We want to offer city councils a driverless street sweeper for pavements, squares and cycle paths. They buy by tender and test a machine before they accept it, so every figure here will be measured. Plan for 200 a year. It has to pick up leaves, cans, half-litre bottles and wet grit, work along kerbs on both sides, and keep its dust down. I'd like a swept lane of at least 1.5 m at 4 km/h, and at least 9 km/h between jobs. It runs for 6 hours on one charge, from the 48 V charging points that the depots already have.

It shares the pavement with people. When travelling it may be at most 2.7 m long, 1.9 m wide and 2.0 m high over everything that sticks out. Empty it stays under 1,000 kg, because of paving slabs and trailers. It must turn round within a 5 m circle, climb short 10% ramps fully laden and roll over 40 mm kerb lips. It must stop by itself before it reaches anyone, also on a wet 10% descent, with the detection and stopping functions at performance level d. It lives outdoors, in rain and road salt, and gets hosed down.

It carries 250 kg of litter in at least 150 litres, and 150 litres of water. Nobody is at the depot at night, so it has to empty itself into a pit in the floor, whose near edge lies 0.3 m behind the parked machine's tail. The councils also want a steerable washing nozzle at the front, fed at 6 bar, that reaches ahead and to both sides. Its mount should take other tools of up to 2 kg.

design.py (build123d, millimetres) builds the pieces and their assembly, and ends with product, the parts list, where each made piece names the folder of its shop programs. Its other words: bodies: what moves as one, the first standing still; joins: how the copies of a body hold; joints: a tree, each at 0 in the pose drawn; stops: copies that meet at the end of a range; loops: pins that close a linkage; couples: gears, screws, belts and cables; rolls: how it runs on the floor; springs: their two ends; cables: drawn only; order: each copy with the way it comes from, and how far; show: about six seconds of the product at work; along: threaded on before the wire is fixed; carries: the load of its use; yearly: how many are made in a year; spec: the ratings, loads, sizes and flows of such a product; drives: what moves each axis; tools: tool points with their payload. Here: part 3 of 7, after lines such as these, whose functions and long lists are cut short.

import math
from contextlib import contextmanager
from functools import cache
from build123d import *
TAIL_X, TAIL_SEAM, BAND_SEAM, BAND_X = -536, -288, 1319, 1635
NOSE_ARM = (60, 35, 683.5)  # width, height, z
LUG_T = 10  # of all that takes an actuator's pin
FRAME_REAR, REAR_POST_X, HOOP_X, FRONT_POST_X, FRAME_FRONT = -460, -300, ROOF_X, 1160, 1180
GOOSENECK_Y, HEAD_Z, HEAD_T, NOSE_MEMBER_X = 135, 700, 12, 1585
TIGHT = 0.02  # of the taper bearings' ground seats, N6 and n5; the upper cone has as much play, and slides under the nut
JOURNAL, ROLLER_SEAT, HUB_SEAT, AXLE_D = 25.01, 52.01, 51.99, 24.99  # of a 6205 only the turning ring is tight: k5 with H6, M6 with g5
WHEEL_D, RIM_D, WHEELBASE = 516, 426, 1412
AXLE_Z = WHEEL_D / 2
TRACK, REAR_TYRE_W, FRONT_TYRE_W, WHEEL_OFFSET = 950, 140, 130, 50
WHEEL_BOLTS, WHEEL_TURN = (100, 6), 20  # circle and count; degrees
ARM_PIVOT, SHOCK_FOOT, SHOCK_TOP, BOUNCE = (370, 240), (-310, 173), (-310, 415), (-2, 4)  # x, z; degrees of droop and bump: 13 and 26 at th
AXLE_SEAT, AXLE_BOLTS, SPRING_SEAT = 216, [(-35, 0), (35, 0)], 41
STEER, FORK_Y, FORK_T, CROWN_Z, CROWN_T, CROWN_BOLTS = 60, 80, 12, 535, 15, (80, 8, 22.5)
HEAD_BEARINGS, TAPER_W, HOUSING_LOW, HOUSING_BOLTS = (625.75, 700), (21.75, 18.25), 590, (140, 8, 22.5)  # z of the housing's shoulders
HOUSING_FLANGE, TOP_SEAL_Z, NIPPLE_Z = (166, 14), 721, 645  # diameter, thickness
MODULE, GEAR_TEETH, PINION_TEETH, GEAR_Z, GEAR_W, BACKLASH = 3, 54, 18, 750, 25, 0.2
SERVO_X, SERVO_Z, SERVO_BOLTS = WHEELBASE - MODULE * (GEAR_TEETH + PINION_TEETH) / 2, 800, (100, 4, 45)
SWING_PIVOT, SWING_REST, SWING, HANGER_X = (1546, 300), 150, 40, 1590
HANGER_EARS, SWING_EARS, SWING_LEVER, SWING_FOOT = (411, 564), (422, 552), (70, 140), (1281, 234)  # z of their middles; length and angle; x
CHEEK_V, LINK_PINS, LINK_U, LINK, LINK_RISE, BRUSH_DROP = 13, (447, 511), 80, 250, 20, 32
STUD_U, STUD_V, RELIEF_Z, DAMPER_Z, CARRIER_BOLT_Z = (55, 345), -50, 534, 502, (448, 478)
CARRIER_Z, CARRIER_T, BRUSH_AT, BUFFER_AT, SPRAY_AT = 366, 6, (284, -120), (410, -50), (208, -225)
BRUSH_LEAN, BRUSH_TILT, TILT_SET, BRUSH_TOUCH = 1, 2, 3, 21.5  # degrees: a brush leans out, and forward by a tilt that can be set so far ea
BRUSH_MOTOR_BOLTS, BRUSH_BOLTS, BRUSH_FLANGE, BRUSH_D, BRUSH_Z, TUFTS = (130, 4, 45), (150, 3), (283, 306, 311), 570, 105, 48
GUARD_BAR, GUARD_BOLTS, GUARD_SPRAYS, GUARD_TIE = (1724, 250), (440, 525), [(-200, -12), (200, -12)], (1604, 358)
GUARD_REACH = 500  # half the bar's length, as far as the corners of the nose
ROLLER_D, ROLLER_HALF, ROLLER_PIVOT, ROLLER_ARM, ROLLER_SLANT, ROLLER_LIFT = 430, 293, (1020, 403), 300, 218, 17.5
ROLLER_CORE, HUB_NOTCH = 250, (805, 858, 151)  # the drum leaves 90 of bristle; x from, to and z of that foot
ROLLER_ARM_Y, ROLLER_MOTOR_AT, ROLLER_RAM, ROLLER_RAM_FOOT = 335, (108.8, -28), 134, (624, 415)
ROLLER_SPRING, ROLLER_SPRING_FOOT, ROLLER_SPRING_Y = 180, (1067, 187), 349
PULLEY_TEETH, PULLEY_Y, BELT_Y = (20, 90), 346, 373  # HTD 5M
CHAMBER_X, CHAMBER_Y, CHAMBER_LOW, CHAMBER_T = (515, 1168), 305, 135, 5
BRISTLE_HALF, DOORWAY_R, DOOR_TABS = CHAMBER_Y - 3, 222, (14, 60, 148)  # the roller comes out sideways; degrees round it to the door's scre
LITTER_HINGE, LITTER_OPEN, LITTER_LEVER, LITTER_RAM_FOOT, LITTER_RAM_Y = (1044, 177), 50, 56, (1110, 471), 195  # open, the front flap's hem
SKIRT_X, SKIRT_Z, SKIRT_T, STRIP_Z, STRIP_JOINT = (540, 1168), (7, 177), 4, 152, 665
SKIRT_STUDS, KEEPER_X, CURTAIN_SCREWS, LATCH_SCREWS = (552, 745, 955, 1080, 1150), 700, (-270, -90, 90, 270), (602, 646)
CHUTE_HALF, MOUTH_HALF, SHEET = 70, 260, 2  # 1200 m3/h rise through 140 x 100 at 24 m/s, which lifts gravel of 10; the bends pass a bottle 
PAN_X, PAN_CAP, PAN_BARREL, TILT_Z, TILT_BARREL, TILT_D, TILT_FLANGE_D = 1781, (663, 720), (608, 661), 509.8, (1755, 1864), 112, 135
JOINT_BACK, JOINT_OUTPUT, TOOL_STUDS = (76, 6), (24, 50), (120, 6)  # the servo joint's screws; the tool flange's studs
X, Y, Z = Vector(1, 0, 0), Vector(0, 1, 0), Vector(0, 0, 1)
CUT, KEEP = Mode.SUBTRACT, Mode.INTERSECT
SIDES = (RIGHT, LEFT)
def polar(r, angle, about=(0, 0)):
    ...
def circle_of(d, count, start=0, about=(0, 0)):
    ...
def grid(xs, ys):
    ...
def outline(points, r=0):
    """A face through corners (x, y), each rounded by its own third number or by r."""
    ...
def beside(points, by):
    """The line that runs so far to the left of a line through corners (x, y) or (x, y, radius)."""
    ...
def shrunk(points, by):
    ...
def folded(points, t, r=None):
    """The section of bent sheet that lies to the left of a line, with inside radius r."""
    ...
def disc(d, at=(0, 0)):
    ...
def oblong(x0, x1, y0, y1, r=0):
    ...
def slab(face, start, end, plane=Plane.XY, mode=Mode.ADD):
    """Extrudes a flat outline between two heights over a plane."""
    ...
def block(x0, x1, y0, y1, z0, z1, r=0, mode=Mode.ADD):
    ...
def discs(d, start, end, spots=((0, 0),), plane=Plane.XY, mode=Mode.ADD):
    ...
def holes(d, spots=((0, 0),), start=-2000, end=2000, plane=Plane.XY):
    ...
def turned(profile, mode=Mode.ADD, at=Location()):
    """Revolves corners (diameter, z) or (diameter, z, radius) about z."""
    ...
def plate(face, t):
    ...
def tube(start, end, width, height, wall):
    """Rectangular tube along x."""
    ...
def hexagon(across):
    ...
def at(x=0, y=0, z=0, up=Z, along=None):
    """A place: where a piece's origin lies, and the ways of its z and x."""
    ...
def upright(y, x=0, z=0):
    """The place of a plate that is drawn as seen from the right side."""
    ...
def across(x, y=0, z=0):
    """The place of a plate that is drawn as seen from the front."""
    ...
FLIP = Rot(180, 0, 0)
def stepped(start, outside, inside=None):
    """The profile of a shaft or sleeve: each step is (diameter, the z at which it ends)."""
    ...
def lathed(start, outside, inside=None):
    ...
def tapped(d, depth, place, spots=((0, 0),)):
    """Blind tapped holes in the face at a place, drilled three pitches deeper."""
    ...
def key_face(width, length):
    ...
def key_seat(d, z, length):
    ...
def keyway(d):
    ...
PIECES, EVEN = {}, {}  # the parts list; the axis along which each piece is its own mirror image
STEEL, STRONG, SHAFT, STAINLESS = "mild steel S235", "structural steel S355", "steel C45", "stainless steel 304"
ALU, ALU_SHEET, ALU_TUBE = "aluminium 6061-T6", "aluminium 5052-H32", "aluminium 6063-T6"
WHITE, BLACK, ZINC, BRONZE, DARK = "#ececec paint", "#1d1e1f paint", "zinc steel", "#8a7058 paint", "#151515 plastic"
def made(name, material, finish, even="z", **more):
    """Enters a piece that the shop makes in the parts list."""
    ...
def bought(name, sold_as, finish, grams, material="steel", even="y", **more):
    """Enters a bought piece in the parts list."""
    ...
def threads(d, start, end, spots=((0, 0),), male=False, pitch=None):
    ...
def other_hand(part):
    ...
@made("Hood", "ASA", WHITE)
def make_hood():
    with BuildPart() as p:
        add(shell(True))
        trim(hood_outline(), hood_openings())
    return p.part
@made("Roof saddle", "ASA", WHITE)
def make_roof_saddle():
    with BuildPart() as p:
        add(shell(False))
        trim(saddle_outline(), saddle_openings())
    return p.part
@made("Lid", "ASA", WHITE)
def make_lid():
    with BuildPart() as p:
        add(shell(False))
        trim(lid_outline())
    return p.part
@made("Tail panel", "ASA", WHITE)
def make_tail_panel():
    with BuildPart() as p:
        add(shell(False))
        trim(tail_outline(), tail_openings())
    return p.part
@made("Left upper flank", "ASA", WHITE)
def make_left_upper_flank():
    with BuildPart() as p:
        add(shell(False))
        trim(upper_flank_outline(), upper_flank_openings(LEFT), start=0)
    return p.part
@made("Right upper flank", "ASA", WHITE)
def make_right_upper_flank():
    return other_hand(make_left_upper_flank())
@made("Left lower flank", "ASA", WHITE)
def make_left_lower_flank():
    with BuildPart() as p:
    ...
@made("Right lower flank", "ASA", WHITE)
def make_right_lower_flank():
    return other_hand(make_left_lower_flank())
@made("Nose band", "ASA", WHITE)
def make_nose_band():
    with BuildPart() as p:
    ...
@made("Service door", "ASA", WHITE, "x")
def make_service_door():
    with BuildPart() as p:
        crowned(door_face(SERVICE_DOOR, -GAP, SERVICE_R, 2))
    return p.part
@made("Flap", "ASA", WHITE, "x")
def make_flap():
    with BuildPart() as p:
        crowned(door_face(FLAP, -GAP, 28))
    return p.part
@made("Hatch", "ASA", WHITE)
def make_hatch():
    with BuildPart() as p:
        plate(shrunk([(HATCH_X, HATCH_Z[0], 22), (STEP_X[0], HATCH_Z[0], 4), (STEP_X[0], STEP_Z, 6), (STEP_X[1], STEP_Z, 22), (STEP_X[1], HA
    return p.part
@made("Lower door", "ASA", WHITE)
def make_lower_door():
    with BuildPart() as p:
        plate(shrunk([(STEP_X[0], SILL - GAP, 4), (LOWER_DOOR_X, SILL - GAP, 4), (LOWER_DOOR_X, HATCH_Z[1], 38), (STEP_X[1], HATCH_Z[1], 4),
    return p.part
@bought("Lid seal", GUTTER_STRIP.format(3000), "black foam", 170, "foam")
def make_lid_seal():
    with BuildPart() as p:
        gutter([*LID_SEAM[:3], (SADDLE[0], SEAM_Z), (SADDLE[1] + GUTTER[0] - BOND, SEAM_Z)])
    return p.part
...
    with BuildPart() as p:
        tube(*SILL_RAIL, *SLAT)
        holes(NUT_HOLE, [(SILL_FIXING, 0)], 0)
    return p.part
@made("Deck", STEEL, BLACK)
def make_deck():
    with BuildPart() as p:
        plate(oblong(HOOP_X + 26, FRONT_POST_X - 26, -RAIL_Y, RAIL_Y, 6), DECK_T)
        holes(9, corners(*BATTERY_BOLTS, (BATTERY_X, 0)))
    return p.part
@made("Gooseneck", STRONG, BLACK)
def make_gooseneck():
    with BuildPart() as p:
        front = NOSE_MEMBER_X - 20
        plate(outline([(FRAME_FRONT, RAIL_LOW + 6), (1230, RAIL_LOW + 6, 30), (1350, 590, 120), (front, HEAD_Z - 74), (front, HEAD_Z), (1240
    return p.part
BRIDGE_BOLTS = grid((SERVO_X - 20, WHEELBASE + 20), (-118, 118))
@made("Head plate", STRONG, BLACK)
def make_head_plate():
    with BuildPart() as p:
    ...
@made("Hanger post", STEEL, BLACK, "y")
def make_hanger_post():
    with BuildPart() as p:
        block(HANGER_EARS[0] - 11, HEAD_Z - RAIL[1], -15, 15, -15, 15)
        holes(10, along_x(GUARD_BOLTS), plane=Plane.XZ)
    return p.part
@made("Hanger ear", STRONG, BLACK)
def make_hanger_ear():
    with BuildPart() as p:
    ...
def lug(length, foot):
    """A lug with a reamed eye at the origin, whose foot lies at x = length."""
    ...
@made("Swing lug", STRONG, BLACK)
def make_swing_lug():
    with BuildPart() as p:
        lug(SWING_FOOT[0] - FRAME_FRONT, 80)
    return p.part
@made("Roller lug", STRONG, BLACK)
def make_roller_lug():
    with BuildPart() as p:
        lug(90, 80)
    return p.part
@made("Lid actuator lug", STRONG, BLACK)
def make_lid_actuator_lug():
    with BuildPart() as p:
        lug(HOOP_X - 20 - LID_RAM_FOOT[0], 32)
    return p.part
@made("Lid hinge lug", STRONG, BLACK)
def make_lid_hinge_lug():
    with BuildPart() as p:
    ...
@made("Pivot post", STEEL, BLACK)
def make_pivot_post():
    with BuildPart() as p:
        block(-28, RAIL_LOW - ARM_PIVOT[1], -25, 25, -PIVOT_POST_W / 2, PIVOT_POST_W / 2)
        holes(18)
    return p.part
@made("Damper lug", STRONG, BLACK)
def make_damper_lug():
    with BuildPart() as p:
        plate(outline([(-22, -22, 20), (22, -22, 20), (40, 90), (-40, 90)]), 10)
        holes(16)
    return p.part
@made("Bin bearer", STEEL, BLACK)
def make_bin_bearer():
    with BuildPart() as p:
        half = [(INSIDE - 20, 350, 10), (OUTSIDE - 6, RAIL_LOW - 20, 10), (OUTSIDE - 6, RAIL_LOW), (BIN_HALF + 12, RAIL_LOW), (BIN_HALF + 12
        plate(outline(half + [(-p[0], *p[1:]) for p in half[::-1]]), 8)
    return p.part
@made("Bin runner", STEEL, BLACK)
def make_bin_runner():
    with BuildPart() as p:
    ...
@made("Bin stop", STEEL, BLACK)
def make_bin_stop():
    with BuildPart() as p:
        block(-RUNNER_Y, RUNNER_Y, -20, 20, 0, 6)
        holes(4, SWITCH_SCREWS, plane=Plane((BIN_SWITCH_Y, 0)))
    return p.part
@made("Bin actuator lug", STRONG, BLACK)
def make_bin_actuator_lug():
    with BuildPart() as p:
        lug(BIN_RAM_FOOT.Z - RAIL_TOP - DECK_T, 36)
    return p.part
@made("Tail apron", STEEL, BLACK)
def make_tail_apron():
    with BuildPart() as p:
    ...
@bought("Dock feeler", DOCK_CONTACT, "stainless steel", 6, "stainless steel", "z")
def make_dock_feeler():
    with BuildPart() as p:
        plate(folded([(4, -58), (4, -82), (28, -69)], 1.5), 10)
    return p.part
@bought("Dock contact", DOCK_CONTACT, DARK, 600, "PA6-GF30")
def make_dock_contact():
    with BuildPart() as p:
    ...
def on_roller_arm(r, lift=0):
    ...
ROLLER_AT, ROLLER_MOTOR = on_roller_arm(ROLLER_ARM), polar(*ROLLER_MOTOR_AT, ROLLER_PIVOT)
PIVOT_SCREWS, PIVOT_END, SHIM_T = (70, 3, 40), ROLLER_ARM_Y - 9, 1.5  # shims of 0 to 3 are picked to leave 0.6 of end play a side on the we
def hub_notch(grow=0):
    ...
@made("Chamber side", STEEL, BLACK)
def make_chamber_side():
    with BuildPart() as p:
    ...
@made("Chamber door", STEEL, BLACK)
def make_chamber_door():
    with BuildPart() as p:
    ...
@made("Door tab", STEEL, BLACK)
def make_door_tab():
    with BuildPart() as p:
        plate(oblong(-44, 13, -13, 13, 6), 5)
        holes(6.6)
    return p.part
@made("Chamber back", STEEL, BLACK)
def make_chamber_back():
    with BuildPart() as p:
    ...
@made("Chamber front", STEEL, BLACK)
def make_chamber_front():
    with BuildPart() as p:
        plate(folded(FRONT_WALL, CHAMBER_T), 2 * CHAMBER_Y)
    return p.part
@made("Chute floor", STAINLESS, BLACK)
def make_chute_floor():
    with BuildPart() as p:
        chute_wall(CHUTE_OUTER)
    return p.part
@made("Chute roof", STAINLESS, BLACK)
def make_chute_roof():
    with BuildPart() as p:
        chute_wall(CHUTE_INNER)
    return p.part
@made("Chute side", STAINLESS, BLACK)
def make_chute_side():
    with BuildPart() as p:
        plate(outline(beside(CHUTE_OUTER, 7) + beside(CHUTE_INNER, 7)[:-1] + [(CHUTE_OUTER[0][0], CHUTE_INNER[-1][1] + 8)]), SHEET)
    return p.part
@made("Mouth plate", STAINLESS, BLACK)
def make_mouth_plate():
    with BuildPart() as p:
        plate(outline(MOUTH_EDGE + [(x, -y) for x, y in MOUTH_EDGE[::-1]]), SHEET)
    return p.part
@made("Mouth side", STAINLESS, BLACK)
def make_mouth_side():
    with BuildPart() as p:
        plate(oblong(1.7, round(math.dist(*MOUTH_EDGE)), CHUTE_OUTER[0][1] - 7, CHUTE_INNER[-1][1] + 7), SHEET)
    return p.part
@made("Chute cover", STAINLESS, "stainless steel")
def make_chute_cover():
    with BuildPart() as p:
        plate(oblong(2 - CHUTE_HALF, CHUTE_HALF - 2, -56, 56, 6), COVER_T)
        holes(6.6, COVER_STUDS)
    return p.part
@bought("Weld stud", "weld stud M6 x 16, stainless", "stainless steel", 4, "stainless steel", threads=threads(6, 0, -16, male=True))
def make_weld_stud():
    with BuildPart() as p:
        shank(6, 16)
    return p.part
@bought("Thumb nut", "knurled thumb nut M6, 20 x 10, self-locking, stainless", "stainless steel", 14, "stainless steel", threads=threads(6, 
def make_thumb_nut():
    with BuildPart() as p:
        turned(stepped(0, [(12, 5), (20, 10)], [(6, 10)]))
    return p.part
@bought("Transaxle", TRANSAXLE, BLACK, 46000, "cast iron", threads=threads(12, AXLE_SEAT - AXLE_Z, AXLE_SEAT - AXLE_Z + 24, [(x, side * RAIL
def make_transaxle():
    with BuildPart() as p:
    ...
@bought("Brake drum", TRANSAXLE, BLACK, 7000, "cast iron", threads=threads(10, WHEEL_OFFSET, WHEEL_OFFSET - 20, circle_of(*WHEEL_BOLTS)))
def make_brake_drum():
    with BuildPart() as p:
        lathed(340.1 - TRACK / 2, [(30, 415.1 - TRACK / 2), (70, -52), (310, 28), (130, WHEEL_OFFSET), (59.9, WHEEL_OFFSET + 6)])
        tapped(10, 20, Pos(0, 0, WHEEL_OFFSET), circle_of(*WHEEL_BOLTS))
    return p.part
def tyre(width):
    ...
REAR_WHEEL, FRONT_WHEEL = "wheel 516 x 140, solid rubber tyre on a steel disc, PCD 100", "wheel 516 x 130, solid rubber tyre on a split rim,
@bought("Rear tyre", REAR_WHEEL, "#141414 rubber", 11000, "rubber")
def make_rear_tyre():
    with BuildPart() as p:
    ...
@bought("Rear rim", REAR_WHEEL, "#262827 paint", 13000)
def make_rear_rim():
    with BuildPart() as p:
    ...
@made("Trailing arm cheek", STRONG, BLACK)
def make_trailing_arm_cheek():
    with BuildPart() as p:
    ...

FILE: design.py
@made("Axle saddle", STRONG, BLACK)
def make_axle_saddle():
    with BuildPart() as p:
        plate(oblong(-60, 60, -38, 38, 6), 10)
        holes(13, AXLE_BOLTS)
    return p.part


SHOCK = "coil-over damper 242 long, stroke 74, eyes 16, with bump rubber"
SHOCK_LENGTH = math.dist(SHOCK_FOOT, SHOCK_TOP)
DROOP, BUMP = ((ARM_PIVOT[0] - SHOCK_FOOT[0]) * math.sin(math.radians(abs(angle))) for angle in BOUNCE)
PISTON = (96, 110)  # from the lower eye


@bought("Shock body", SHOCK, BLACK, 900, even="z")
def make_shock_body():
    with BuildPart() as p:
        discs(38, -EYE_W / 2, EYE_W / 2)
        turned(stepped(0, [(30, SPRING_SEAT - 5), (72, SPRING_SEAT), (46, 138)]), at=across(0))
        holes(32.1, start=PISTON[0] - BUMP - 3, end=PISTON[1] + DROOP, plane=Plane.YZ)
        holes(14.1, start=120, plane=Plane.YZ)
        holes(16.02)
    return p.part


@bought("Shock rod", SHOCK, BLACK, 450, even="z")
def make_shock_rod():
    with BuildPart() as p:
        discs(32, -EYE_W / 2, EYE_W / 2)
        turned(stepped(PISTON[0] - SHOCK_LENGTH, [(32, PISTON[1] - SHOCK_LENGTH), (14, 5 - SPRING_SEAT), (46, 10 - SPRING_SEAT), (26, 0)]), at=across(0))
        holes(16.02)
    return p.part


@bought("Bump rubber", SHOCK, "black rubber", 30, "rubber", "z")
def make_bump_rubber():
    with BuildPart() as p:
        turned([(14, -SPRING_SEAT), (42, -SPRING_SEAT), (34, -SPRING_SEAT - 26), (14, -SPRING_SEAT - 26)], at=across(0))
    return p.part


@bought("Spring collar", SHOCK, BLACK, 130, even="z")
def make_spring_collar():
    with BuildPart() as p:
        discs(72, -SPRING_SEAT, 5 - SPRING_SEAT, plane=Plane.YZ)
        slab(oblong(-7, 50, -7, 7, 7), -60, 0, Plane.YZ, CUT)
    return p.part


ROAD_SPRING = (70, 9, SHOCK_LENGTH - 2 * SPRING_SEAT)  # outside, wire, fitted length


@made("Road spring", "spring steel", BLACK, "y")
def make_road_spring():
    with BuildPart() as p:
        coil(*ROAD_SPRING)
    return p.part


# ---------------------------------------------------------------- Steering and front wheel
@bought("Front tyre", FRONT_WHEEL, "#141414 rubber", 10000, "rubber")
def make_front_tyre():
    with BuildPart() as p:
        tyre(FRONT_TYRE_W)
    return p.part


RIM_SCREWS = circle_of(380, 14) + circle_of(406, 14)


@bought("Front rim", FRONT_WHEEL, "#262827 paint", 9500, "aluminium")
def make_front_rim():
    with BuildPart() as p:
        half = [(70.1, 5), (260, 5), (312, 40), (366, 46), (366, 58), (RIM_D, 58)]
        turned(half + [(d, -z) for d, z in half[::-1]])
        with PolarLocations(169, 14, 360 / 28), Locations((0, 0, 43)):
            Box(27, 5, 10)  # ribs
        holes(11, circle_of(*WHEEL_BOLTS))
        discs(9.5, 58, 61, RIM_SCREWS)  # the screws that it comes with
        holes(3.5, RIM_SCREWS, 59)
    return p.part


HUB_HALF = 60

@made("Front hub", SHAFT, BLACK)
def make_front_hub():
    with BuildPart() as p:
        lathed(-HUB_HALF, [(70, -19), (124, -5), (70, HUB_HALF)], [(HUB_SEAT, BEARING_W - HUB_HALF), (45, HUB_HALF - BEARING_W), (HUB_SEAT, HUB_HALF)])
        holes(10, circle_of(*WHEEL_BOLTS))
    return p.part


@made("Front axle", SHAFT, ZINC)
def make_front_axle():
    with BuildPart() as p:
        end = FORK_Y - 0.2
        lathed(-end, [(AXLE_D, BEARING_W - HUB_HALF), (32, HUB_HALF - BEARING_W), (AXLE_D, end)])
        tapped(12, 24, Pos(0, 0, end))
        tapped(12, 24, Pos(0, 0, -end) * FLIP)
    return p.part


@made("Axle spacer", STEEL, ZINC, "y")
def make_axle_spacer():
    with BuildPart() as p:
        lathed(HUB_HALF, [(33, FORK_Y)], [(25.2, FORK_Y)])
    return p.part


@made("Fork leg", STRONG, BLACK)
def make_fork_leg():
    with BuildPart() as p:
        plate(outline([(-50, AXLE_Z - 50, 45), (50, AXLE_Z - 50, 45), (62, CROWN_Z), (-62, CROWN_Z)]), FORK_T)
        holes(13, [(0, AXLE_Z)])
    return p.part


@made("Fork crown", STRONG, BLACK)
def make_fork_crown():
    with BuildPart() as p:
        plate(oblong(-68, 68, -FORK_Y - 22, FORK_Y + 22, 10), CROWN_T)
        holes(11, circle_of(*CROWN_BOLTS))
        holes(30.3)
    return p.part


KINGPIN_FOOT, GEAR_TOP = CROWN_Z + CROWN_T, GEAR_Z + GEAR_W
KINGPIN_THREAD, KINGPIN_KEY = (25, 1.5, GEAR_TOP + 2, GEAR_TOP + 15), (30, GEAR_Z - 4.5, 50)  # diameter, pitch, from, to; shaft, z, length
PINION_LOW, PINION_KEY = GEAR_Z - 17, (20, GEAR_Z + 5, 40)


@made("Kingpin", "alloy steel 42CrMo4", ZINC)
def make_kingpin():
    with BuildPart() as p:
        d, _, start, end = KINGPIN_THREAD
        shoulder, journal = HEAD_BEARINGS[0] - TAPER_W[0], 50 + TIGHT
        lathed(KINGPIN_FOOT - 8, [(30, KINGPIN_FOOT), (100, KINGPIN_FOOT + 15), (62, shoulder), (journal, HEAD_BEARINGS[0]), (46, HEAD_BEARINGS[1] - 4), (35 - TIGHT, HEAD_BEARINGS[1] + TAPER_W[1] - 1), (30, start - 4), (d, end)])
        turned([(0, shoulder), (journal + 2, shoulder), (journal, shoulder + 1.5), (0, shoulder + 1.5)])  # blend at the shoulder; a step of 50 taken laden bends it with 190 MPa
        turned(stepped(start - 4, [(d + 1, start)], [(d - 2.4, start)]), CUT)  # thread relief
        key_seat(*KINGPIN_KEY)
        holes(10, circle_of(*CROWN_BOLTS))
    return p.part


NIPPLE = across(56, 0, NIPPLE_Z)


# The flange lies under the head plate, and the wheel's load presses it home; a step of 50 taken laden adds 11 kN to a bolt that is preloaded with 26.
@made("Steering housing", STRONG, BLACK)
def make_steering_housing():
    with BuildPart() as p:
        (flange, t), top = HOUSING_FLANGE, TOP_SEAL_Z + 8
        lathed(HOUSING_LOW, [(112, HEAD_Z - t), (flange, HEAD_Z), (112, top)], [(90 - TIGHT, HEAD_BEARINGS[0]), (64, HEAD_BEARINGS[1]), (72 - TIGHT, top)])
        holes(10, circle_of(*HOUSING_BOLTS))
        holes(6, start=-30, plane=Plane(NIPPLE))
    return p.part


@bought("Grease nipple", "grease nipple M6, DIN 71412 A", ZINC, 3, threads=threads(6, 0, -6, male=True))
def make_grease_nipple():
    with BuildPart() as p:
        shank(6, 6)
        slab(hexagon(7), 0, 3)
        turned([(0, 3), (4.5, 3), (4.5, 6), (6.5, 7), (6.5, 8), (4, 10), (0, 10)])
    return p.part


TAPER_BEARING = "taper roller bearing 30207, 35 x 72 x 18.25"


@bought("Taper bearing cup", TAPER_BEARING, "ground steel", 106, "bearing steel 100Cr6")
def make_taper_bearing_cup():
    with BuildPart() as p:
        turned([(58, 0), (72, 0), (72, 15), (65.4, 15)])
    return p.part


@bought("Taper bearing cone", TAPER_BEARING, "ground steel", 220, "bearing steel 100Cr6")
def make_taper_bearing_cone():
    with BuildPart() as p:
        turned([(35, 1.25), (58.55, 1.25), (65.33, 15), (52, 15), (52, TAPER_W[1]), (35, TAPER_W[1])])
    return p.part


MAIN_BEARING = "taper roller bearing 30210, 50 x 90 x 21.75"


@bought("Main bearing cup", MAIN_BEARING, "ground steel", 170, "bearing steel 100Cr6")
def make_main_bearing_cup():
    with BuildPart() as p:
        turned([(75, 0), (90, 0), (90, 17), (84, 17)])
    return p.part


@bought("Main bearing cone", MAIN_BEARING, "ground steel", 370, "bearing steel 100Cr6")
def make_main_bearing_cone():
    with BuildPart() as p:
        turned([(50, 1.75), (75.86, 1.75), (83.93, 17), (68, 17), (68, TAPER_W[0]), (53.2, TAPER_W[0]), (50, TAPER_W[0] - 1.6)])
    return p.part


def shaft_seal(shaft, bore, width):
    """Its open side, which faces the grease, is up."""
    turned([(shaft + 0.05, 0), (bore, 0), (bore, width), (bore - 4, width), (bore - 4, 2), (shaft + 5, 2), (shaft + 5, width - 2), (shaft + 0.05, width - 2)])


@bought("Kingpin seal", "rotary shaft seal 62 x 90 x 10, type AS, nbr", "black rubber", 50, "rubber NBR")
def make_kingpin_seal():
    with BuildPart() as p:
        shaft_seal(62, 90, 10)
    return p.part


@bought("Gear hub seal", "rotary shaft seal 48 x 72 x 8, type AS, nbr", "black rubber", 30, "rubber NBR")
def make_gear_hub_seal():
    with BuildPart() as p:
        shaft_seal(48, 72, 8)
    return p.part


@bought("Kingpin nut", "self-locking shaft nut M25 x 1.5, 38 x 10", "blackened steel", 45, threads=threads(25, 0, 10, pitch=1.5))
def make_kingpin_nut():
    with BuildPart() as p:
        discs(38, 0, 10)
        holes(25)
        with PolarLocations(19, 4):
            Box(4, 5, 30, mode=CUT)
    return p.part


def gear_teeth(count):
    """Cuts involute gaps, 20 degrees, into a blank."""
    pitch = MODULE * count / 2
    base, root, tip = pitch * math.cos(math.radians(20)), pitch - 1.25 * MODULE, pitch + MODULE + 0.2
    involute = lambda r: math.tan(math.acos(base / r)) - math.acos(base / r)
    half = lambda r: math.degrees((math.pi * MODULE / 2 + BACKLASH) / (2 * pitch) + involute(r) - involute(pitch))
    start = max(base, root + 0.35 * MODULE)
    flank = [polar(r, half(r)) for r in (start, (start + tip) / 2, tip)]
    other, foot = [(x, -y) for x, y in flank], polar(root, 0.7 * half(start))
    rim = [other[0], (foot[0], -foot[1]), foot, flank[0]], [flank[2], (tip + 2, 0), other[2]]
    gap = Face(Wire.combine([Edge.make_three_point_arc(*flank), Edge.make_three_point_arc(*other), *(Edge.make_line(a, b) for line in rim for a, b in zip(line, line[1:]))])[0])
    add([Rot(0, 0, 360 * k / count) * Solid.extrude(Pos(0, 0, GEAR_Z - 5) * gap, Z * (GEAR_W + 10)) for k in range(count)], mode=CUT)


@made("Steering gear", SHAFT, "blackened steel")
def make_steering_gear():
    with BuildPart() as p:
        lathed(HEAD_BEARINGS[1] + TAPER_W[1], [(48, GEAR_Z), (MODULE * (GEAR_TEETH + 2), GEAR_TOP)], [(30.02, GEAR_TOP)])
        keyway(30)
        gear_teeth(GEAR_TEETH)
    return p.part


@made("Steering pinion", SHAFT, "blackened steel")
def make_steering_pinion():
    with BuildPart() as p:
        lathed(PINION_LOW, [(40, GEAR_Z - 2), (MODULE * (PINION_TEETH + 2), GEAR_TOP + 2)], [(20.02, GEAR_TOP + 2)])
        keyway(20)
        gear_teeth(PINION_TEETH)
    return p.part


ENCODER_SCREWS = [(0, -28), (0, 28)]


@made("Servo bridge", STEEL, BLACK)
def make_servo_bridge():
    with BuildPart() as p:
        foot = HEAD_Z + HEAD_T
        slab(folded([(-135, foot), (-88, foot), (-88, SERVO_Z - 6), (88, SERVO_Z - 6), (88, foot), (135, foot)], 6), SERVO_X - 52, WHEELBASE + 42, Plane.YZ)
        holes(9, BRIDGE_BOLTS)
        holes(70.3, [(SERVO_X, 0)])
        holes(6, circle_of(*SERVO_BOLTS, (SERVO_X, 0)))
        holes(24, [(WHEELBASE, 0)])
        holes(4, [(WHEELBASE, y) for _, y in ENCODER_SCREWS])
    return p.part


SERVO = "servo motor 48 V 400 W with driver, encoder and 50:1 planetary gearbox, shaft 20"


@bought("Steering servo", SERVO, DARK, 4600, "aluminium")
def make_steering_servo():
    with BuildPart() as p:
        discs(70, -3, 0)
        block(-45, 45, -45, 45, 0, 10, 6)
        discs(82, 10, 100)
        block(-30, 30, -30, 30, 100, 230, 6)
        block(-62, -20, -28, 28, 150, 228, 4)  # driver and sockets
        holes(6.6, circle_of(*SERVO_BOLTS))
        holes(25.05, end=30)
    return p.part


@bought("Steering servo shaft", SERVO, "bright steel", 300)
def make_steering_servo_shaft():
    with BuildPart() as p:
        lathed(PINION_LOW + 0.5, [(20, GEAR_TOP + 2), (25, SERVO_Z + 29.9)])
        key_seat(*PINION_KEY)
        tapped(8, 18, Pos(0, 0, PINION_LOW + 0.5) * FLIP)
    return p.part

PIECES["Steering servo shaft"]["threads"] = threads(8, PINION_LOW + 0.5, PINION_LOW + 18.5)


@bought("Steering encoder", "contactless absolute angle encoder 12 V, 14 bit, CAN", DARK, 70, "PBT-GF30")
def make_steering_encoder():
    with BuildPart() as p:
        block(-12, 12, -36, 36, 0, 4, 8)
        turned(stepped(-4, [(23.6, 0), (42, 22)]))
        holes(4.5, ENCODER_SCREWS)
    return p.part


@bought("Encoder magnet", "MAGNET 10x4", "nickel", 2)
def make_encoder_magnet():
    with BuildPart() as p:
        discs(10, 0, 4)
    return p.part


# ---------------------------------------------------------------- Brush arms
HEAD_PINS = [polar(LINK, LINK_RISE, (LINK_U, z)) for z in LINK_PINS]
CHEEK_Z = (SWING_EARS[0] + LUG_T / 2, SWING_EARS[1] - LUG_T / 2)
TILTED = Pos(STUD_U[1], 0, CARRIER_BOLT_Z[1]) * Rot(0, -BRUSH_TILT, 0) * Pos(STUD_U[1], 0, CARRIER_BOLT_Z[1]).inverse()  # the carrier post turns about its upper bolt
LEANING = TILTED * Pos(*BRUSH_AT, CARRIER_Z + CARRIER_T) * Rot(BRUSH_LEAN, 0, 0) * Pos(*BRUSH_AT, CARRIER_Z + CARRIER_T).inverse()  # the carrier plate and all that hangs on it
POST_FOOT = CARRIER_Z + CARRIER_T - BRUSH_AT[1] * math.tan(math.radians(BRUSH_LEAN))


def swing_ear():
    plate(outline([(-26, -26, 26), (62, -26, 4), (62, 26, 4), (-26, 26, 26)]), LUG_T)


@made("Swing ear", STRONG, BLACK)
def make_swing_ear():
    with BuildPart() as p:
        swing_ear()
        holes(18)
    return p.part


@made("Swing lever", STRONG, BLACK)
def make_swing_lever():
    with BuildPart() as p:
        swing_ear()
        plate(Rot(0, 0, SWING_LEVER[1]) * outline([(0, -16), (SWING_LEVER[0] + 14, -14, 13), (SWING_LEVER[0] + 14, 14, 13), (0, 16)]), LUG_T)
        holes(18)
        holes(10, [polar(*SWING_LEVER)])
    return p.part


@made("Swing cheek", STRONG, BLACK)
def make_swing_cheek():
    with BuildPart() as p:
        plate(oblong(28, LINK_U + 15, *CHEEK_Z, 2), 4)
        holes(10, grid([LINK_U], LINK_PINS))
        holes(8.2, grid(STUD_U[:1], (RELIEF_Z, DAMPER_Z)))
    return p.part


@made("Stud block", STEEL, BLACK)
def make_stud_block():
    """Spaces the cheeks, and takes the threads of the studs."""
    with BuildPart() as p:
        block(DAMPER_Z - 11, RELIEF_Z + 11, -8, 8, -11, 11)
        holes(8, along_x((RELIEF_Z, DAMPER_Z)))
    return p.part


@made("Swing pin", STAINLESS, "stainless steel", "y")
def make_swing_pin():
    with BuildPart() as p:
        low, high = HANGER_EARS[0] - 5, HANGER_EARS[1] + 5
        lathed(low, [(16, high)])
        tapped(8, 16, Pos(0, 0, high))
        tapped(8, 16, Pos(0, 0, low) * FLIP)
    return p.part


@made("Spring arbor", "acetal (POM)", DARK)
def make_spring_arbor():
    with BuildPart() as p:
        discs(32, CHEEK_Z[0] + 0.5, CHEEK_Z[1] - 0.5, plane=Plane.YZ)
        holes(17, plane=Plane.YZ)
    return p.part


# It swings the arm out, with 34 N m when parked and 16 at full reach; 40 to 85 N on the kerb buffer fold the arm back.
# Both stops bear on the outside of its legs and wind it tighter, to 800 MPa.
SWING_SPRING = (22, 8, 11, 8.5, 438, 52)  # mean radius, wire, whole turns, pitch, z of the fixed leg, length of the legs
SWING_SPRING_TOP = SWING_SPRING[4] + SWING_SPRING[3] * (SWING_SPRING[2] + SWING_REST / 360)


@bought("Left swing spring", "torsion spring 8 x 52, 11.4 turns, right-hand, 34 N m at 76 degrees", "blackened steel", 670, "spring steel")
def make_left_swing_spring():
    with BuildPart() as p:
        r, wire, turns, _, low, leg = SWING_SPRING
        rise = (SWING_SPRING_TOP - low) / turns
        coils = [(2 * (r + out), low + k * rise + up) for k in range(turns + 1) for out, up in ((-2.6, -3.9), (1.7, -3.9), (3.9, -1.6), (3.9, 1.6), (1.7, 3.9), (-2.6, 3.9))]
        turned([(2 * r - wire + 0.2, coils[0][1]), *coils[1:-1], (2 * r - wire + 0.2, coils[-1][1])])  # the coils as a ring
        for z, turn, y in ((low, -90, r), (SWING_SPRING_TOP, SWING_REST + 90, -r)):
            discs(wire, 0, leg, [(y, z)], Plane(Rot(0, 0, turn) * across(0)))
    return p.part


@bought("Right swing spring", "torsion spring 8 x 52, 11.4 turns, left-hand, 34 N m at 76 degrees", "blackened steel", 670, "spring steel")
def make_right_swing_spring():
    return other_hand(make_left_swing_spring())


@made("Spring stop", STRONG, BLACK)
def make_spring_stop():
    with BuildPart() as p:
        plate(oblong(15, SWING_SPRING[5] - 2, -10, 12, 1), LUG_T)
    return p.part


@made("Upper link", STEEL, BLACK)
@made("Lower link", STEEL, BRONZE)
def make_link():
    with BuildPart() as p:
        block(-12, LINK + 12, -10, 10, -10, 10)
        holes(12, along_x((0, LINK)))
    return p.part


@made("Head cheek", STRONG, BRONZE)
def make_head_cheek():
    with BuildPart() as p:
        u, top = HEAD_PINS[1][0], HEAD_PINS[1][1] + 13
        plate(outline([(u - 13, top, 12), (u + 11, top, 12), (STUD_U[1] + 11, 556, 20), (STUD_U[1] + 11, 436, 8), (u - 18, 436, 8), (u - 13, 500, 20)]), 4)
        holes(10, HEAD_PINS)
        low, high = CARRIER_BOLT_Z
        holes(8.2, grid(STUD_U[1:], (RELIEF_Z, DAMPER_Z, high)))
        slot = key_face(8.4, round(8.4 + 2 * (high - low) * math.radians(TILT_SET), 1))
        slab(Pos(*polar(high - low, BRUSH_TILT - 90, (STUD_U[1], high))) * slot, -9, 9, mode=CUT)  # sets the brush's tilt
    return p.part


@made("Carrier post", STEEL, BLACK, "y")
def make_carrier_post():
    with BuildPart() as p:
        mitre, top = 11 * math.tan(math.radians(BRUSH_LEAN)), CARRIER_BOLT_Z[1] + 11
        slab(outline([(POST_FOOT - mitre, -11), (top, -11), (top, 11), (POST_FOOT + mitre, 11)]), -11, 11, Plane.XZ)
        holes(8.2, along_x(CARRIER_BOLT_Z))
    return p.part


MOTOR_CAP_X = 18  # the motor stands off the gearbox's middle


@made("Carrier plate", STRONG, BLACK)
def make_carrier_plate():
    with BuildPart() as p:
        (u, v), (bu, bv), (su, sv) = BRUSH_AT, BUFFER_AT, SPRAY_AT
        plate(disc(156, BRUSH_AT), CARRIER_T)
        plate(outline([(u - 30, v), (STUD_U[1] - 26, 22, 10), (STUD_U[1] + 22, 22, 10), (bu + 24, bv, 14), (u + 50, v)]), CARRIER_T)
        plate(Pos(u, v) * Rot(0, 0, math.degrees(math.atan2(sv - v, su - u))) * oblong(0, math.dist(BRUSH_AT, SPRAY_AT) + 15, -15, 15, 14), CARRIER_T)
        holes(72, [polar(MOTOR_CAP_X, -SWING_REST, BRUSH_AT)])
        holes(9, circle_of(*BRUSH_MOTOR_BOLTS[:2], BRUSH_MOTOR_BOLTS[2] - SWING_REST, BRUSH_AT))
        holes(10, [SPRAY_AT])
        holes(13, [BUFFER_AT])
    return p.part


BRUSH_MOTOR = "brushless gear motor 48 V 140 W, 25:1, Hall sensors, IP67, shaft 20"


@bought("Brush gearbox", BRUSH_MOTOR, "aluminium", 2400, "aluminium", threads=threads(8, CARRIER_Z, CARRIER_Z - 16, circle_of(*BRUSH_MOTOR_BOLTS)))
def make_brush_gearbox():
    with BuildPart() as p:
        lathed(BRUSH_FLANGE[2] + 1, [(156, BRUSH_FLANGE[2] + 6), (152, CARRIER_Z)])
        holes(16, circle_of(152, 8, 22.5), CARRIER_Z - 22)
        tapped(8, 16, Pos(0, 0, CARRIER_Z), circle_of(*BRUSH_MOTOR_BOLTS))
        holes(25.05, end=CARRIER_Z - 20)
    return p.part


@bought("Brush motor", BRUSH_MOTOR, DARK, 900, "aluminium")
def make_brush_motor():
    with BuildPart() as p:
        turned([(0, CARRIER_Z), (70, CARRIER_Z), (70, CARRIER_Z + 54, 5), (0, CARRIER_Z + 54)], at=Pos(MOTOR_CAP_X, 0))
        heads = circle_of(50, 4, 45, (MOTOR_CAP_X, 0))
        discs(7, CARRIER_Z + 54, CARRIER_Z + 56.5, heads)  # the screws of its end cover
        holes(3, heads, CARRIER_Z + 55)
    return p.part


BRUSH_KEY = (20, BRUSH_FLANGE[0] + 14, 20)


@bought("Brush shaft", BRUSH_MOTOR, "bright steel", 200, threads=threads(8, BRUSH_FLANGE[0] + 0.5, BRUSH_FLANGE[0] + 18.5))
def make_brush_shaft():
    with BuildPart() as p:
        lathed(BRUSH_FLANGE[0] + 0.5, [(20, BRUSH_FLANGE[2]), (25, CARRIER_Z - 20.1)])
        key_seat(*BRUSH_KEY)
        tapped(8, 18, Pos(0, 0, BRUSH_FLANGE[0] + 0.5) * FLIP)
    return p.part


@made("Brush flange", ALU, "#8d877c aluminium", "y")
def make_brush_flange():
    with BuildPart() as p:
        low, rim, top = BRUSH_FLANGE
        lathed(low, [(228, rim), (60, top)], [(20.02, top)])
        keyway(20)
        holes(8, circle_of(*BRUSH_BOLTS))
    return p.part


@bought("Side brush", "conical side brush 570, 48 polypropylene tufts on a disc", "#4c9e22 plastic", 1900, "PP")
def make_side_brush():
    with BuildPart() as p:
        top = BRUSH_FLANGE[0]
        root, tip = Vector(96, 0, top + 2), Vector(BRUSH_D / 2 - 6, 0, BRUSH_Z + 6)
        tuft = at(*root, tip - root, Y) * Solid.extrude_taper(hexagon(9), Z * (tip - root).length, -0.9)
        discs(206, top - 14, top)
        add([Rot(0, 0, 360 * k / TUFTS) * tuft for k in range(TUFTS)])
        holes(300, start=top)
        holes(40)
        holes(9, circle_of(*BRUSH_BOLTS))
    return p.part


RELIEF_SPRING = (16, 2.8, STUD_U[1] - STUD_U[0] - 10)  # at work it pulls 200 N, and leaves 65 N of the head's weight on the bristles


@made("Relief spring", STAINLESS, "stainless steel", "y")
def make_relief_spring():
    with BuildPart() as p:
        coil(*RELIEF_SPRING)
    return p.part


DAMPER = "hydraulic damper 20 x 290, stroke 60, eyes 10"


@bought("Damper tube", DAMPER, "stainless steel", 210, even="z")
def make_damper_tube():
    with BuildPart() as p:
        discs(18, -4.9, 4.9)
        turned(stepped(0, [(8, 14), (20, 205)]), at=across(0))
        holes(6.05, start=110, plane=Plane.YZ)
        holes(10.02)
    return p.part


@bought("Damper rod", DAMPER, "blackened steel", 50, even="z")
def make_damper_rod():
    with BuildPart() as p:
        discs(18, -4.9, 4.9)
        discs(6, -170, 0, plane=Plane.YZ)
        holes(10.02)
    return p.part


@bought("Stud spacer", "spacer sleeve 10.2 x 14 x 30", ZINC, 17)
def make_stud_spacer():
    with BuildPart() as p:
        discs(14, 0, 30)
        holes(10.2)
    return p.part


@bought("Kerb buffer", "rubber buffer 62 x 22, one stud M12 x 22", "black rubber", 120, "rubber", threads=threads(12, 0, 22, male=True))
def make_kerb_buffer():
    with BuildPart() as p:
        turned([(0, 22), (12, 22), (12, 0), (62, 0, 3), (62, -22, 9), (0, -22)])
    return p.part


SPRAY = "flat spray nozzle 0.4 l/min at 3 bar, with holder and anti-drip valve, M10"


HOLDER_THREADS = threads(10, 0, 8, male=True) + threads(14, -24, -34, male=True, pitch=1)


def spray_holder(*stem):
    turned(stepped(-34, [(14, -10), (10, 8), *stem]))
    slab(hexagon(19), -12, 0)
    holes(3.5)


@bought("Spray holder", SPRAY, "stainless steel", 45, "stainless steel", threads=HOLDER_THREADS)
def make_spray_holder():
    with BuildPart() as p:
        spray_holder((7, 18))
    return p.part


@bought("Long spray holder", SPRAY, "stainless steel", 60, "stainless steel", threads=HOLDER_THREADS)
def make_long_spray_holder():
    with BuildPart() as p:
        spray_holder((8, 42), (7, 56))  # its hose tail stands free above the guard bar
    return p.part


@bought("Spray cap", SPRAY, "#4c7e32 plastic", 5, "PP", threads=threads(14, -28, -34, pitch=1))
def make_spray_cap():
    with BuildPart() as p:
        turned([(14, -28), (22, -28), (22, -46, 5), (1, -46), (1, -34), (14, -34)])
    return p.part


# ---------------------------------------------------------------- Front guard
GUARD_HALF, GUARD_TUBE = SWING_PIVOT[1] + 15, (60, 40, 4)


@made("Guard arm", STEEL, BLACK)
def make_guard_arm():
    with BuildPart() as p:
        (x, z), back = GUARD_BAR, HANGER_X - 1
        plate(outline([(back - 13, 552, 4), (1639, 552, 4), (1656, 430, 300), (x + 39, z + 20, 2), (x - 30, z + 20), (x - 30, z - 22, 2), (x - 41, z - 22, 6), (1621, 335, 10), (back, 347, 10), (back, 420, 4), (back - 13, 426, 4)]), 8)
        slab(outline([(1614, 505, 2), (1640, 415, 260), (1722, z + 28, 2), (1699, z + 28, 4), (1612, 431, 30)]), -9, 9, mode=CUT)
        holes(11, grid([HANGER_X], GUARD_BOLTS))
        holes(8, [GUARD_TIE])  # the ties of the spray hose go under this screw
    return p.part


@made("Guard bar", STEEL, BLACK)
def make_guard_bar():
    with BuildPart() as p:
        tube(-GUARD_REACH, GUARD_REACH, *GUARD_TUBE)
        holes(10, GUARD_SPRAYS, end=0)
        holes(11, GUARD_SPRAYS, 0)
    return p.part


@bought("Guard plug", "ribbed tube plug 60 x 40", DARK, 12, "LDPE")
def make_guard_plug():
    with BuildPart() as p:
        tube_plug(*GUARD_TUBE)
    return p.part


@bought("Safety edge", "safety contact edge 28 x 10 x 990, two channels, self-adhesive", "black rubber", 180, "rubber EPDM")
def make_safety_edge():
    with BuildPart() as p:
        slab(outline([(0, -14), (10, -14, 6), (10, 14, 6), (0, 14)]), 5 - GUARD_REACH, GUARD_REACH - 5, Plane.XZ)
    return p.part


# ---------------------------------------------------------------- Roller
DRIVE_PIN_Y, BARREL_Y, ROLLER_BEARING_Y = ROLLER_HALF - 14, ROLLER_HALF - 38, 322
SHAFT_SCREWS, ROLLER_BEARING_SCREWS, ROLLER_MOTOR_SCREWS = (24, 3), (74, 4), (85, 4)
MOTOR_PILOT, BELT_TAKE_UP = 50, 3  # the motor slides so far each way, to fit the belt and to tension it
GUARD_Y, GUARD_TAB = 396, (76, -76)  # the tab's length and angle from the pivot
GUARD_POSTS = [on_roller_arm(208), polar(*GUARD_TAB, ROLLER_PIVOT)]
BELT_GUARD = upright(0, *ROLLER_AT) * Rot(0, 0, math.degrees(math.atan2(ROLLER_MOTOR[1] - ROLLER_AT[1], ROLLER_MOTOR[0] - ROLLER_AT[0])))


# It reaches the end of its drop only when half its bristle is worn off; the arms carry it forward as it wears, so that its tips stay 20 from the chamber's front.
# To change it, the right skirt is unlatched, the right arm with its idler hub and the chamber door are unscrewed, and it is drawn off the drive hub through the lower door.
@bought("Roller brush", "roller brush 430 x 604, twelve V rows of polypropylene, 90 long, on a drum with a slotted core", "#181818 plastic", 7500, "PP")
def make_roller_brush():
    with BuildPart() as p:
        discs(ROLLER_CORE, -ROLLER_HALF, ROLLER_HALF)
        tips = [polar(ROLLER_D / 2 - 1 - 8 * (k % 2), -7 + 1.75 * k) for k in range(9)]
        row = Pos(0, 10) * outline([(45, -3), *tips, (45, 3)])  # the rows' ends lead, and keep the litter off the skirts
        vee = Solid.extrude(row, (0, -20, BRISTLE_HALF)) + Solid.extrude(row, (0, -20, -BRISTLE_HALF))
        add([Rot(0, 0, 30 * k) * vee for k in range(12)])
        holes(80)
        for side in SIDES:
            holes(ROLLER_CORE + 4, start=side * ROLLER_HALF, end=side * CHAMBER_Y)  # the end tufts splay past the core
            block(-60, 60, -5.05, 5.05, side * (DRIVE_PIN_Y - 6), side * CHAMBER_Y, mode=CUT)
    return p.part


def roller_hub(stub):
    lathed(BARREL_Y, [(79.8, ROLLER_HALF), (104, ROLLER_HALF + 6), (32, ROLLER_BEARING_Y), *stub])
    holes(10, [(0, DRIVE_PIN_Y)], plane=Plane.YZ)


PULLEY_W = 38
PULLEY_KEY = (PULLEY_Y + PULLEY_W / 2, 20)  # y, length


@made("Drive hub", SHAFT, "blackened steel", "y")
def make_drive_hub():
    with BuildPart() as p:
        roller_hub([(JOURNAL, PULLEY_Y), (20, PULLEY_Y + PULLEY_W - 0.5)])
        key_seat(20, *PULLEY_KEY)
        tapped(8, 18, Pos(0, 0, PULLEY_Y + PULLEY_W - 0.5))
    return p.part


@made("Idler hub", SHAFT, "blackened steel", "y")
def make_idler_hub():
    with BuildPart() as p:
        roller_hub([(JOURNAL, ROLLER_ARM_Y + 4)])
    return p.part


@bought("Drive pin", "slotted spring pin 10 x 100, ISO 8752", "blackened steel", 38, "spring steel")
def make_drive_pin():
    with BuildPart() as p:
        lathed(0, [(10, 100)], [(6, 100)])
        block(0, 6, -0.4, 0.4, 0, 100, mode=CUT)
    return p.part


@made("Roller arm", STRONG, BLACK)
def make_roller_arm():
    with BuildPart() as p:
        place = Pos(*ROLLER_PIVOT)
        plate(place * Rot(0, 0, ROLLER_SLANT) * oblong(-32, ROLLER_ARM, -30, 30, 28), 10)
        plate(place * Rot(0, 0, ROLLER_MOTOR_AT[1]) * oblong(0, ROLLER_MOTOR_AT[0], -26, 26), 10)
        plate(place * Rot(0, 0, GUARD_TAB[1]) * oblong(0, GUARD_TAB[0] + 14, -14, 14, 12), 10)
        plate(disc(90, ROLLER_AT), 10)
        plate(disc(116, ROLLER_MOTOR), 10)
        holes(62.3, [ROLLER_AT])
        holes(MOTOR_PILOT + 2 * BELT_TAKE_UP, [ROLLER_MOTOR])
        holes(5, circle_of(*ROLLER_BEARING_SCREWS, 0, ROLLER_AT))
        holes(6 + 2 * BELT_TAKE_UP, circle_of(*ROLLER_MOTOR_SCREWS, 0, ROLLER_MOTOR))
        holes(8.2, circle_of(*SHAFT_SCREWS, 0, ROLLER_PIVOT))
        holes(10, [on_roller_arm(ROLLER_RAM)])
        holes(8, [on_roller_arm(ROLLER_SPRING)])
        holes(6, GUARD_POSTS)
    return p.part


@made("Roller bearing housing", STEEL, BLACK, "y")
def make_roller_bearing_housing():
    with BuildPart() as p:
        lathed(ROLLER_BEARING_Y, [(86, ROLLER_ARM_Y - 5), (62, ROLLER_ARM_Y + 5)], [(ROLLER_SEAT, ROLLER_BEARING_Y + BEARING_W), (44, ROLLER_ARM_Y + 5)])
        holes(5.5, circle_of(*ROLLER_BEARING_SCREWS))
    return p.part


@made("Cross shaft", SHAFT, ZINC)
def make_cross_shaft():
    with BuildPart() as p:
        discs(40, 5 - ROLLER_ARM_Y, ROLLER_ARM_Y - 5, plane=Plane.YZ)
        for side in SIDES:
            tapped(8, 18, at(side * (ROLLER_ARM_Y - 5), up=X * side), circle_of(*SHAFT_SCREWS, 180))
    return p.part


@made("Pivot housing", STEEL, BLACK, "y")
def make_pivot_housing():
    with BuildPart() as p:
        wall, end = CHAMBER_Y + CHAMBER_T, PIVOT_END
        lathed(end - 29, [(56, wall), (83, wall + 7), (56, end)], [(44, end)])
        holes(5.5, circle_of(*PIVOT_SCREWS[:2]))
    return p.part


@bought("Pivot shim", "shim washer 40 x 50 x 1.5, DIN 988", "bright steel", 8)
def make_pivot_shim():
    with BuildPart() as p:
        discs(50, 0, SHIM_T)
        holes(40.1)
    return p.part


ROLLER_DRIVE = "brushless motor 48 V 800 W, 2500 rpm, Hall sensors, IP65, shaft 14"


@bought("Roller motor", ROLLER_DRIVE, DARK, 5900, "aluminium", threads=threads(6, ROLLER_ARM_Y - 5, ROLLER_ARM_Y - 19, circle_of(*ROLLER_MOTOR_SCREWS)))
def make_roller_motor():
    with BuildPart() as p:
        face = ROLLER_ARM_Y - 5
        lathed(face - 180, [(108, face), (MOTOR_PILOT, face + 3)])
        tapped(6, 14, Pos(0, 0, face), circle_of(*ROLLER_MOTOR_SCREWS))
        holes(17.05, start=face - 40)
    return p.part


@bought("Roller motor shaft", ROLLER_DRIVE, "bright steel", 140, threads=threads(5, PULLEY_Y + PULLEY_W - 0.5, PULLEY_Y + PULLEY_W - 12.5))
def make_roller_motor_shaft():
    with BuildPart() as p:
        lathed(ROLLER_ARM_Y - 44.9, [(17, PULLEY_Y), (14, PULLEY_Y + PULLEY_W - 0.5)])
        key_seat(14, *PULLEY_KEY)
        tapped(5, 12, Pos(0, 0, PULLEY_Y + PULLEY_W - 0.5))
    return p.part


def pulley_d(teeth):
    return teeth * 5 / math.pi - 1.14


def pulley(teeth, bore, hub, flange=0):
    d, end = pulley_d(teeth), PULLEY_Y + PULLEY_W
    rim = [(d + flange, BELT_Y - 9), (d, BELT_Y + 9), (d + flange, end)] if flange else [(d, end)]
    turned(stepped(PULLEY_Y, [(hub, BELT_Y - 11), *rim], [(bore + 0.02, end)]))
    keyway(bore)


@bought("Motor pulley", "timing pulley HTD 5M, 20 teeth, 15 mm belt, bore 14, keyway", "aluminium", 60, "aluminium")
def make_motor_pulley():
    with BuildPart() as p:
        pulley(PULLEY_TEETH[0], 14, 26, 7)
    return p.part


@bought("Roller pulley", "timing pulley HTD 5M, 90 teeth, no flanges, 15 mm belt, bore 20, keyway", BLACK, 900, "aluminium")
def make_roller_pulley():
    with BuildPart() as p:
        pulley(PULLEY_TEETH[1], 20, 50)
    return p.part


BELT_SPAN = math.dist(ROLLER_AT, ROLLER_MOTOR)


def endless(small, large, span, t, width):
    """A belt or chain round two wheels of these diameters; the large one lies at the origin."""
    angle = math.degrees(math.acos((large - small) / (2 * span)))
    for back, mode in ((t, Mode.ADD), (0.02, CUT)):
        a, b = [polar(large / 2 + back, k) for k in (angle, 180, -angle)], [polar(small / 2 + back, k, (span, 0)) for k in (-angle, 0, angle)]
        slab(Face(Wire([Edge.make_three_point_arc(*a), Edge.make_line(a[2], b[0]), Edge.make_three_point_arc(*b), Edge.make_line(b[2], a[0])])), -width / 2, width / 2, mode=mode)


@bought("Roller belt", "timing belt HTD 1000-5M-15", "black rubber", 60, "rubber CR", "z")
def make_roller_belt():
    with BuildPart() as p:
        endless(*map(pulley_d, PULLEY_TEETH), BELT_SPAN, 2.2, 15)
    return p.part


GUARD_R, GUARD_BACK_Y = pulley_d(PULLEY_TEETH[1]) / 2 + 14, BELT_Y - 13
BELT_TAPER = math.degrees(math.asin((pulley_d(PULLEY_TEETH[1]) - pulley_d(PULLEY_TEETH[0])) / (2 * BELT_SPAN)))
GUARD_EDGE = [*((x, GUARD_R - x * math.tan(math.radians(BELT_TAPER))) for x in (BELT_SPAN + 36, -30)), (-GUARD_R, 38)]
GUARD_CORNERS = GUARD_EDGE + [(x, -y) for x, y in GUARD_EDGE[::-1]]


def on_guard(spots):
    return [tuple(Plane(BELT_GUARD).to_local_coords(Vector(x, 0, z)))[:2] for x, z in spots]


@made("Belt guard", STEEL, BLACK)
def make_belt_guard():
    """A tray that shuts the belt in against the guard's back."""
    with BuildPart() as p:
        face, rim = -GUARD_Y - SHEET, [Vector(*p) for p in beside(GUARD_CORNERS[-1:] + GUARD_CORNERS + GUARD_CORNERS[:1], 5)[1:-1]]
        slab(shrunk(GUARD_CORNERS, 5), face, -GUARD_Y)
        for a, b in zip(rim, rim[1:] + rim[:1]):
            slab(folded([(-5, -GUARD_BACK_Y - 1), (-5, face), (1, face)], SHEET), 1, (b - a).length - 1, Plane(a, Z.cross(b - a), b - a))
        holes(6.6, on_guard(GUARD_POSTS))
    return p.part


@made("Guard back", STEEL, BLACK)
def make_guard_back():
    with BuildPart() as p:
        slab(outline(GUARD_CORNERS, 4), -GUARD_BACK_Y, SHEET - GUARD_BACK_Y)
        for d, spots in ((56, [ROLLER_AT]), (38, [ROLLER_MOTOR]), (20, [on_roller_arm(ROLLER_SPRING)]), (12.2, GUARD_POSTS)):
            holes(d, on_guard(spots))
        holes(11, on_guard(circle_of(*ROLLER_MOTOR_SCREWS, 0, ROLLER_MOTOR)))  # the key reaches the motor's screws with the belt on
    return p.part


@made("Guard spacer", STEEL, BLACK)
def make_guard_spacer():
    with BuildPart() as p:
        discs(12, ROLLER_ARM_Y + 5, GUARD_Y, plane=Plane.YZ)
        holes(7, plane=Plane.YZ)
    return p.part


PRESSURE_SPRING = (16, 2, round(math.dist(ROLLER_SPRING_FOOT, on_roller_arm(ROLLER_SPRING)) - 10, 1))


@made("Pressure spring", STAINLESS, "stainless steel", "y")
def make_pressure_spring():
    with BuildPart() as p:
        coil(*PRESSURE_SPRING)
    return p.part


@made("Side skirt", "rubber NR", "#a4a4a4 rubber")
def make_side_skirt():
    with BuildPart() as p:
        plate(oblong(*SKIRT_X, *SKIRT_Z, 5), SKIRT_T)
        slab(hub_notch(2), -9, 9, mode=CUT)
        block(LITTER_HINGE[0] - 13, LITTER_HINGE[0] + 13, STRIP_Z + 15, 200, -9, 9, 4, CUT)
        holes(7, grid(SKIRT_STUDS, [STRIP_Z]))  # they button over the studs' heads
    return p.part


def keyholes(studs, way):
    """The latch draws each strip that way, under the studs' heads; unlatched, it slides back and lifts off."""
    for x in studs:
        slab(Pos(x + way * 8, 0) * key_face(6.2, 22.2), -2, 2, mode=CUT)
        holes(11, [(x + way * 16, 0)])


@bought("Skirt stud", "low-head shoulder screw 6 x 7, M5 x 5, stainless", "blackened steel", 4, "stainless steel", threads=threads(5, 0, -5, male=True))
def make_skirt_stud():
    with BuildPart() as p:
        shank(5, 5)
        turned(stepped(0, [(6, SKIRT_T + 3), (10, SKIRT_T + 5.5)]))
        slab(hexagon(3), SKIRT_T + 3, SKIRT_T + 6, mode=CUT)
    return p.part


@bought("Latch keeper", "weld-on keeper pin 8.5 x 6, for a toggle latch", BLACK, 3)
def make_latch_keeper():
    with BuildPart() as p:
        lathed(0, [(8.5, 6)])
    return p.part


@made("Skirt strip", STEEL, BLACK)
def make_skirt_strip():
    with BuildPart() as p:
        plate(oblong(STRIP_JOINT + 3, SKIRT_X[1], -14, 14, 3), 3)
        keyholes(SKIRT_STUDS[1:], -1)
        slab(Pos(0, -STRIP_Z) * hub_notch(), -9, 9, Plane(FLIP), CUT)
    return p.part


@made("Latch strip", STEEL, BLACK)
def make_latch_strip():
    with BuildPart() as p:
        plate(oblong(SKIRT_X[0], STRIP_JOINT - 3, -14, 14, 3), 3)
        keyholes(SKIRT_STUDS[:1], 1)
        holes(3, along_x(LATCH_SCREWS))
    return p.part


# Base, lever and bail are drawn as one, shut past centre
@bought("Skirt latch", "adjustable toggle latch 115 x 40, triangular bail, 750 N", "#505050 steel", 80)
def make_skirt_latch():
    with BuildPart() as p:
        (a, b), hook = LATCH_SCREWS, KEEPER_X + 4.25
        block(a - 8, b + 10, -13, 13, 0, 2, 3)
        block(a + 6, b - 6, -11, 11, 2, 14, 3)  # lever
        block(b - 8, hook - 30, 5, 8, 1, 5)
        block(b - 8, hook - 30, -8, -5, 1, 5)
        bail = [(hook - 48, 0, 5), (hook + 4, -26, 5), (hook + 4, 26, 5)]
        slab(outline(bail), 1, 5)
        slab(shrunk(bail, 4), 0, 6, mode=CUT)
        holes(3.4, along_x(LATCH_SCREWS))
    return p.part


@made("Curtain", "rubber NR", "black rubber")
def make_curtain():
    with BuildPart() as p:
        plate(oblong(2 - CHAMBER_Y, CHAMBER_Y - 2, SKIRT_Z[0], STRIP_Z + 16, 5), SKIRT_T)
        holes(5.5, grid(CURTAIN_SCREWS, [STRIP_Z]))
    return p.part


@made("Curtain strip", STEEL, BLACK)
def make_curtain_strip():
    with BuildPart() as p:
        plate(oblong(8 - CHAMBER_Y, CHAMBER_Y - 8, -14, 14, 3), 3)
        holes(5.5, along_x(CURTAIN_SCREWS))
    return p.part


LITTER_BAR_T, LITTER_BAR_HALF, LITTER_EYE = 15, CHAMBER_Y - 2, polar(LITTER_LEVER, -LITTER_OPEN / 2)


@made("Litter bar", STEEL, BLACK)
def make_litter_bar():
    """Carries the front curtain, and swings it up to let cans and leaves in."""
    with BuildPart() as p:
        block(-LITTER_BAR_HALF, LITTER_BAR_HALF, -LITTER_BAR_T / 2, LITTER_BAR_T / 2, -40, 10)
        holes(5, grid(CURTAIN_SCREWS, [STRIP_Z - LITTER_HINGE[1]]), plane=Plane.XZ)
        for side in SIDES:
            tapped(8, 16, at(side * LITTER_BAR_HALF, up=X * side))
    return p.part


@made("Litter lever", STRONG, BLACK)
def make_litter_lever():
    with BuildPart() as p:
        (x, z), root = LITTER_EYE, LITTER_BAR_T / 2
        plate(outline([(root, 10), (root, -7), (26, -7, 4), (x - 12, z - 14, 8), (x + 14, z - 14, 12), (x + 14, 10, 26)]), LUG_T)
        holes(10, [LITTER_EYE])
    return p.part


@made("Litter lug", STRONG, BLACK)
def make_litter_lug():
    with BuildPart() as p:
        lug(FRONT_POST_X - 20 - LITTER_RAM_FOOT[0], 40)
    return p.part


# ---------------------------------------------------------------- Washing head
NOSE_FOOT_X, NOSE_OUTLET_X, NECK_X, SILVER = NOSE_MEMBER_X + 30, BAND_X + 14, 1705, "#d6d6d6 paint"


@made("Nose foot", ALU, SILVER)
def make_nose_foot():
    with BuildPart() as p:
        plate(oblong(-51, 51, -19, 19, 4), 8)
        holes(9, along_x(NOSE_BOLTS))
        holes(20)
    return p.part


@bought("Cable sleeve", "rubber cable sleeve 20 x 17 x 30", "black rubber", 3, "rubber EPDM")
def make_cable_sleeve():
    with BuildPart() as p:
        coil(CABLE_HOLE, 1.5, 30)
    return p.part


@bought("Outlet grommet", "ribbed push-in rubber grommet for a hole of 18", "black rubber", 2, "rubber EPDM")
def make_outlet_grommet():
    with BuildPart() as p:
        turned(stepped(-8, [(18, 0), (21, 1)], [(16, 1)]))
    return p.part


@made("Nose arm", ALU, SILVER)
def make_nose_arm():
    with BuildPart() as p:
        block(NOSE_FOOT_X + 8, NECK_X, -NOSE_ARM[0] / 2, NOSE_ARM[0] / 2, -NOSE_ARM[1] / 2, NOSE_ARM[1] / 2)
        holes(20, plane=Plane.YZ)
        holes(18, [(NOSE_OUTLET_X, 0)], end=0)  # the hose and the tilt joint's cable leave here
        for side in SIDES:
            tapped(6, 12, at(NOSE_OUTLET_X, side * NOSE_ARM[0] / 2, up=Y * side))  # the loops' ties go under these screws
    return p.part


@made("Nose neck", ALU, SILVER)
def make_nose_neck():
    with BuildPart() as p:
        discs(28, NECK_X, PAN_X - 59, plane=Plane.YZ)
        holes(18, plane=Plane.YZ)
    return p.part


@made("Pan housing", ALU, SILVER)
def make_pan_housing():
    with BuildPart() as p:
        low, top = PAN_CAP
        lathed(low, [(118, top)], [(104, top - 8), (26, top - 4), (20, top)])
        holes(5.5, circle_of(*JOINT_BACK, 90))
        holes(16, [(0, NOSE_ARM[2])], end=0, plane=Plane.YZ)
    return p.part
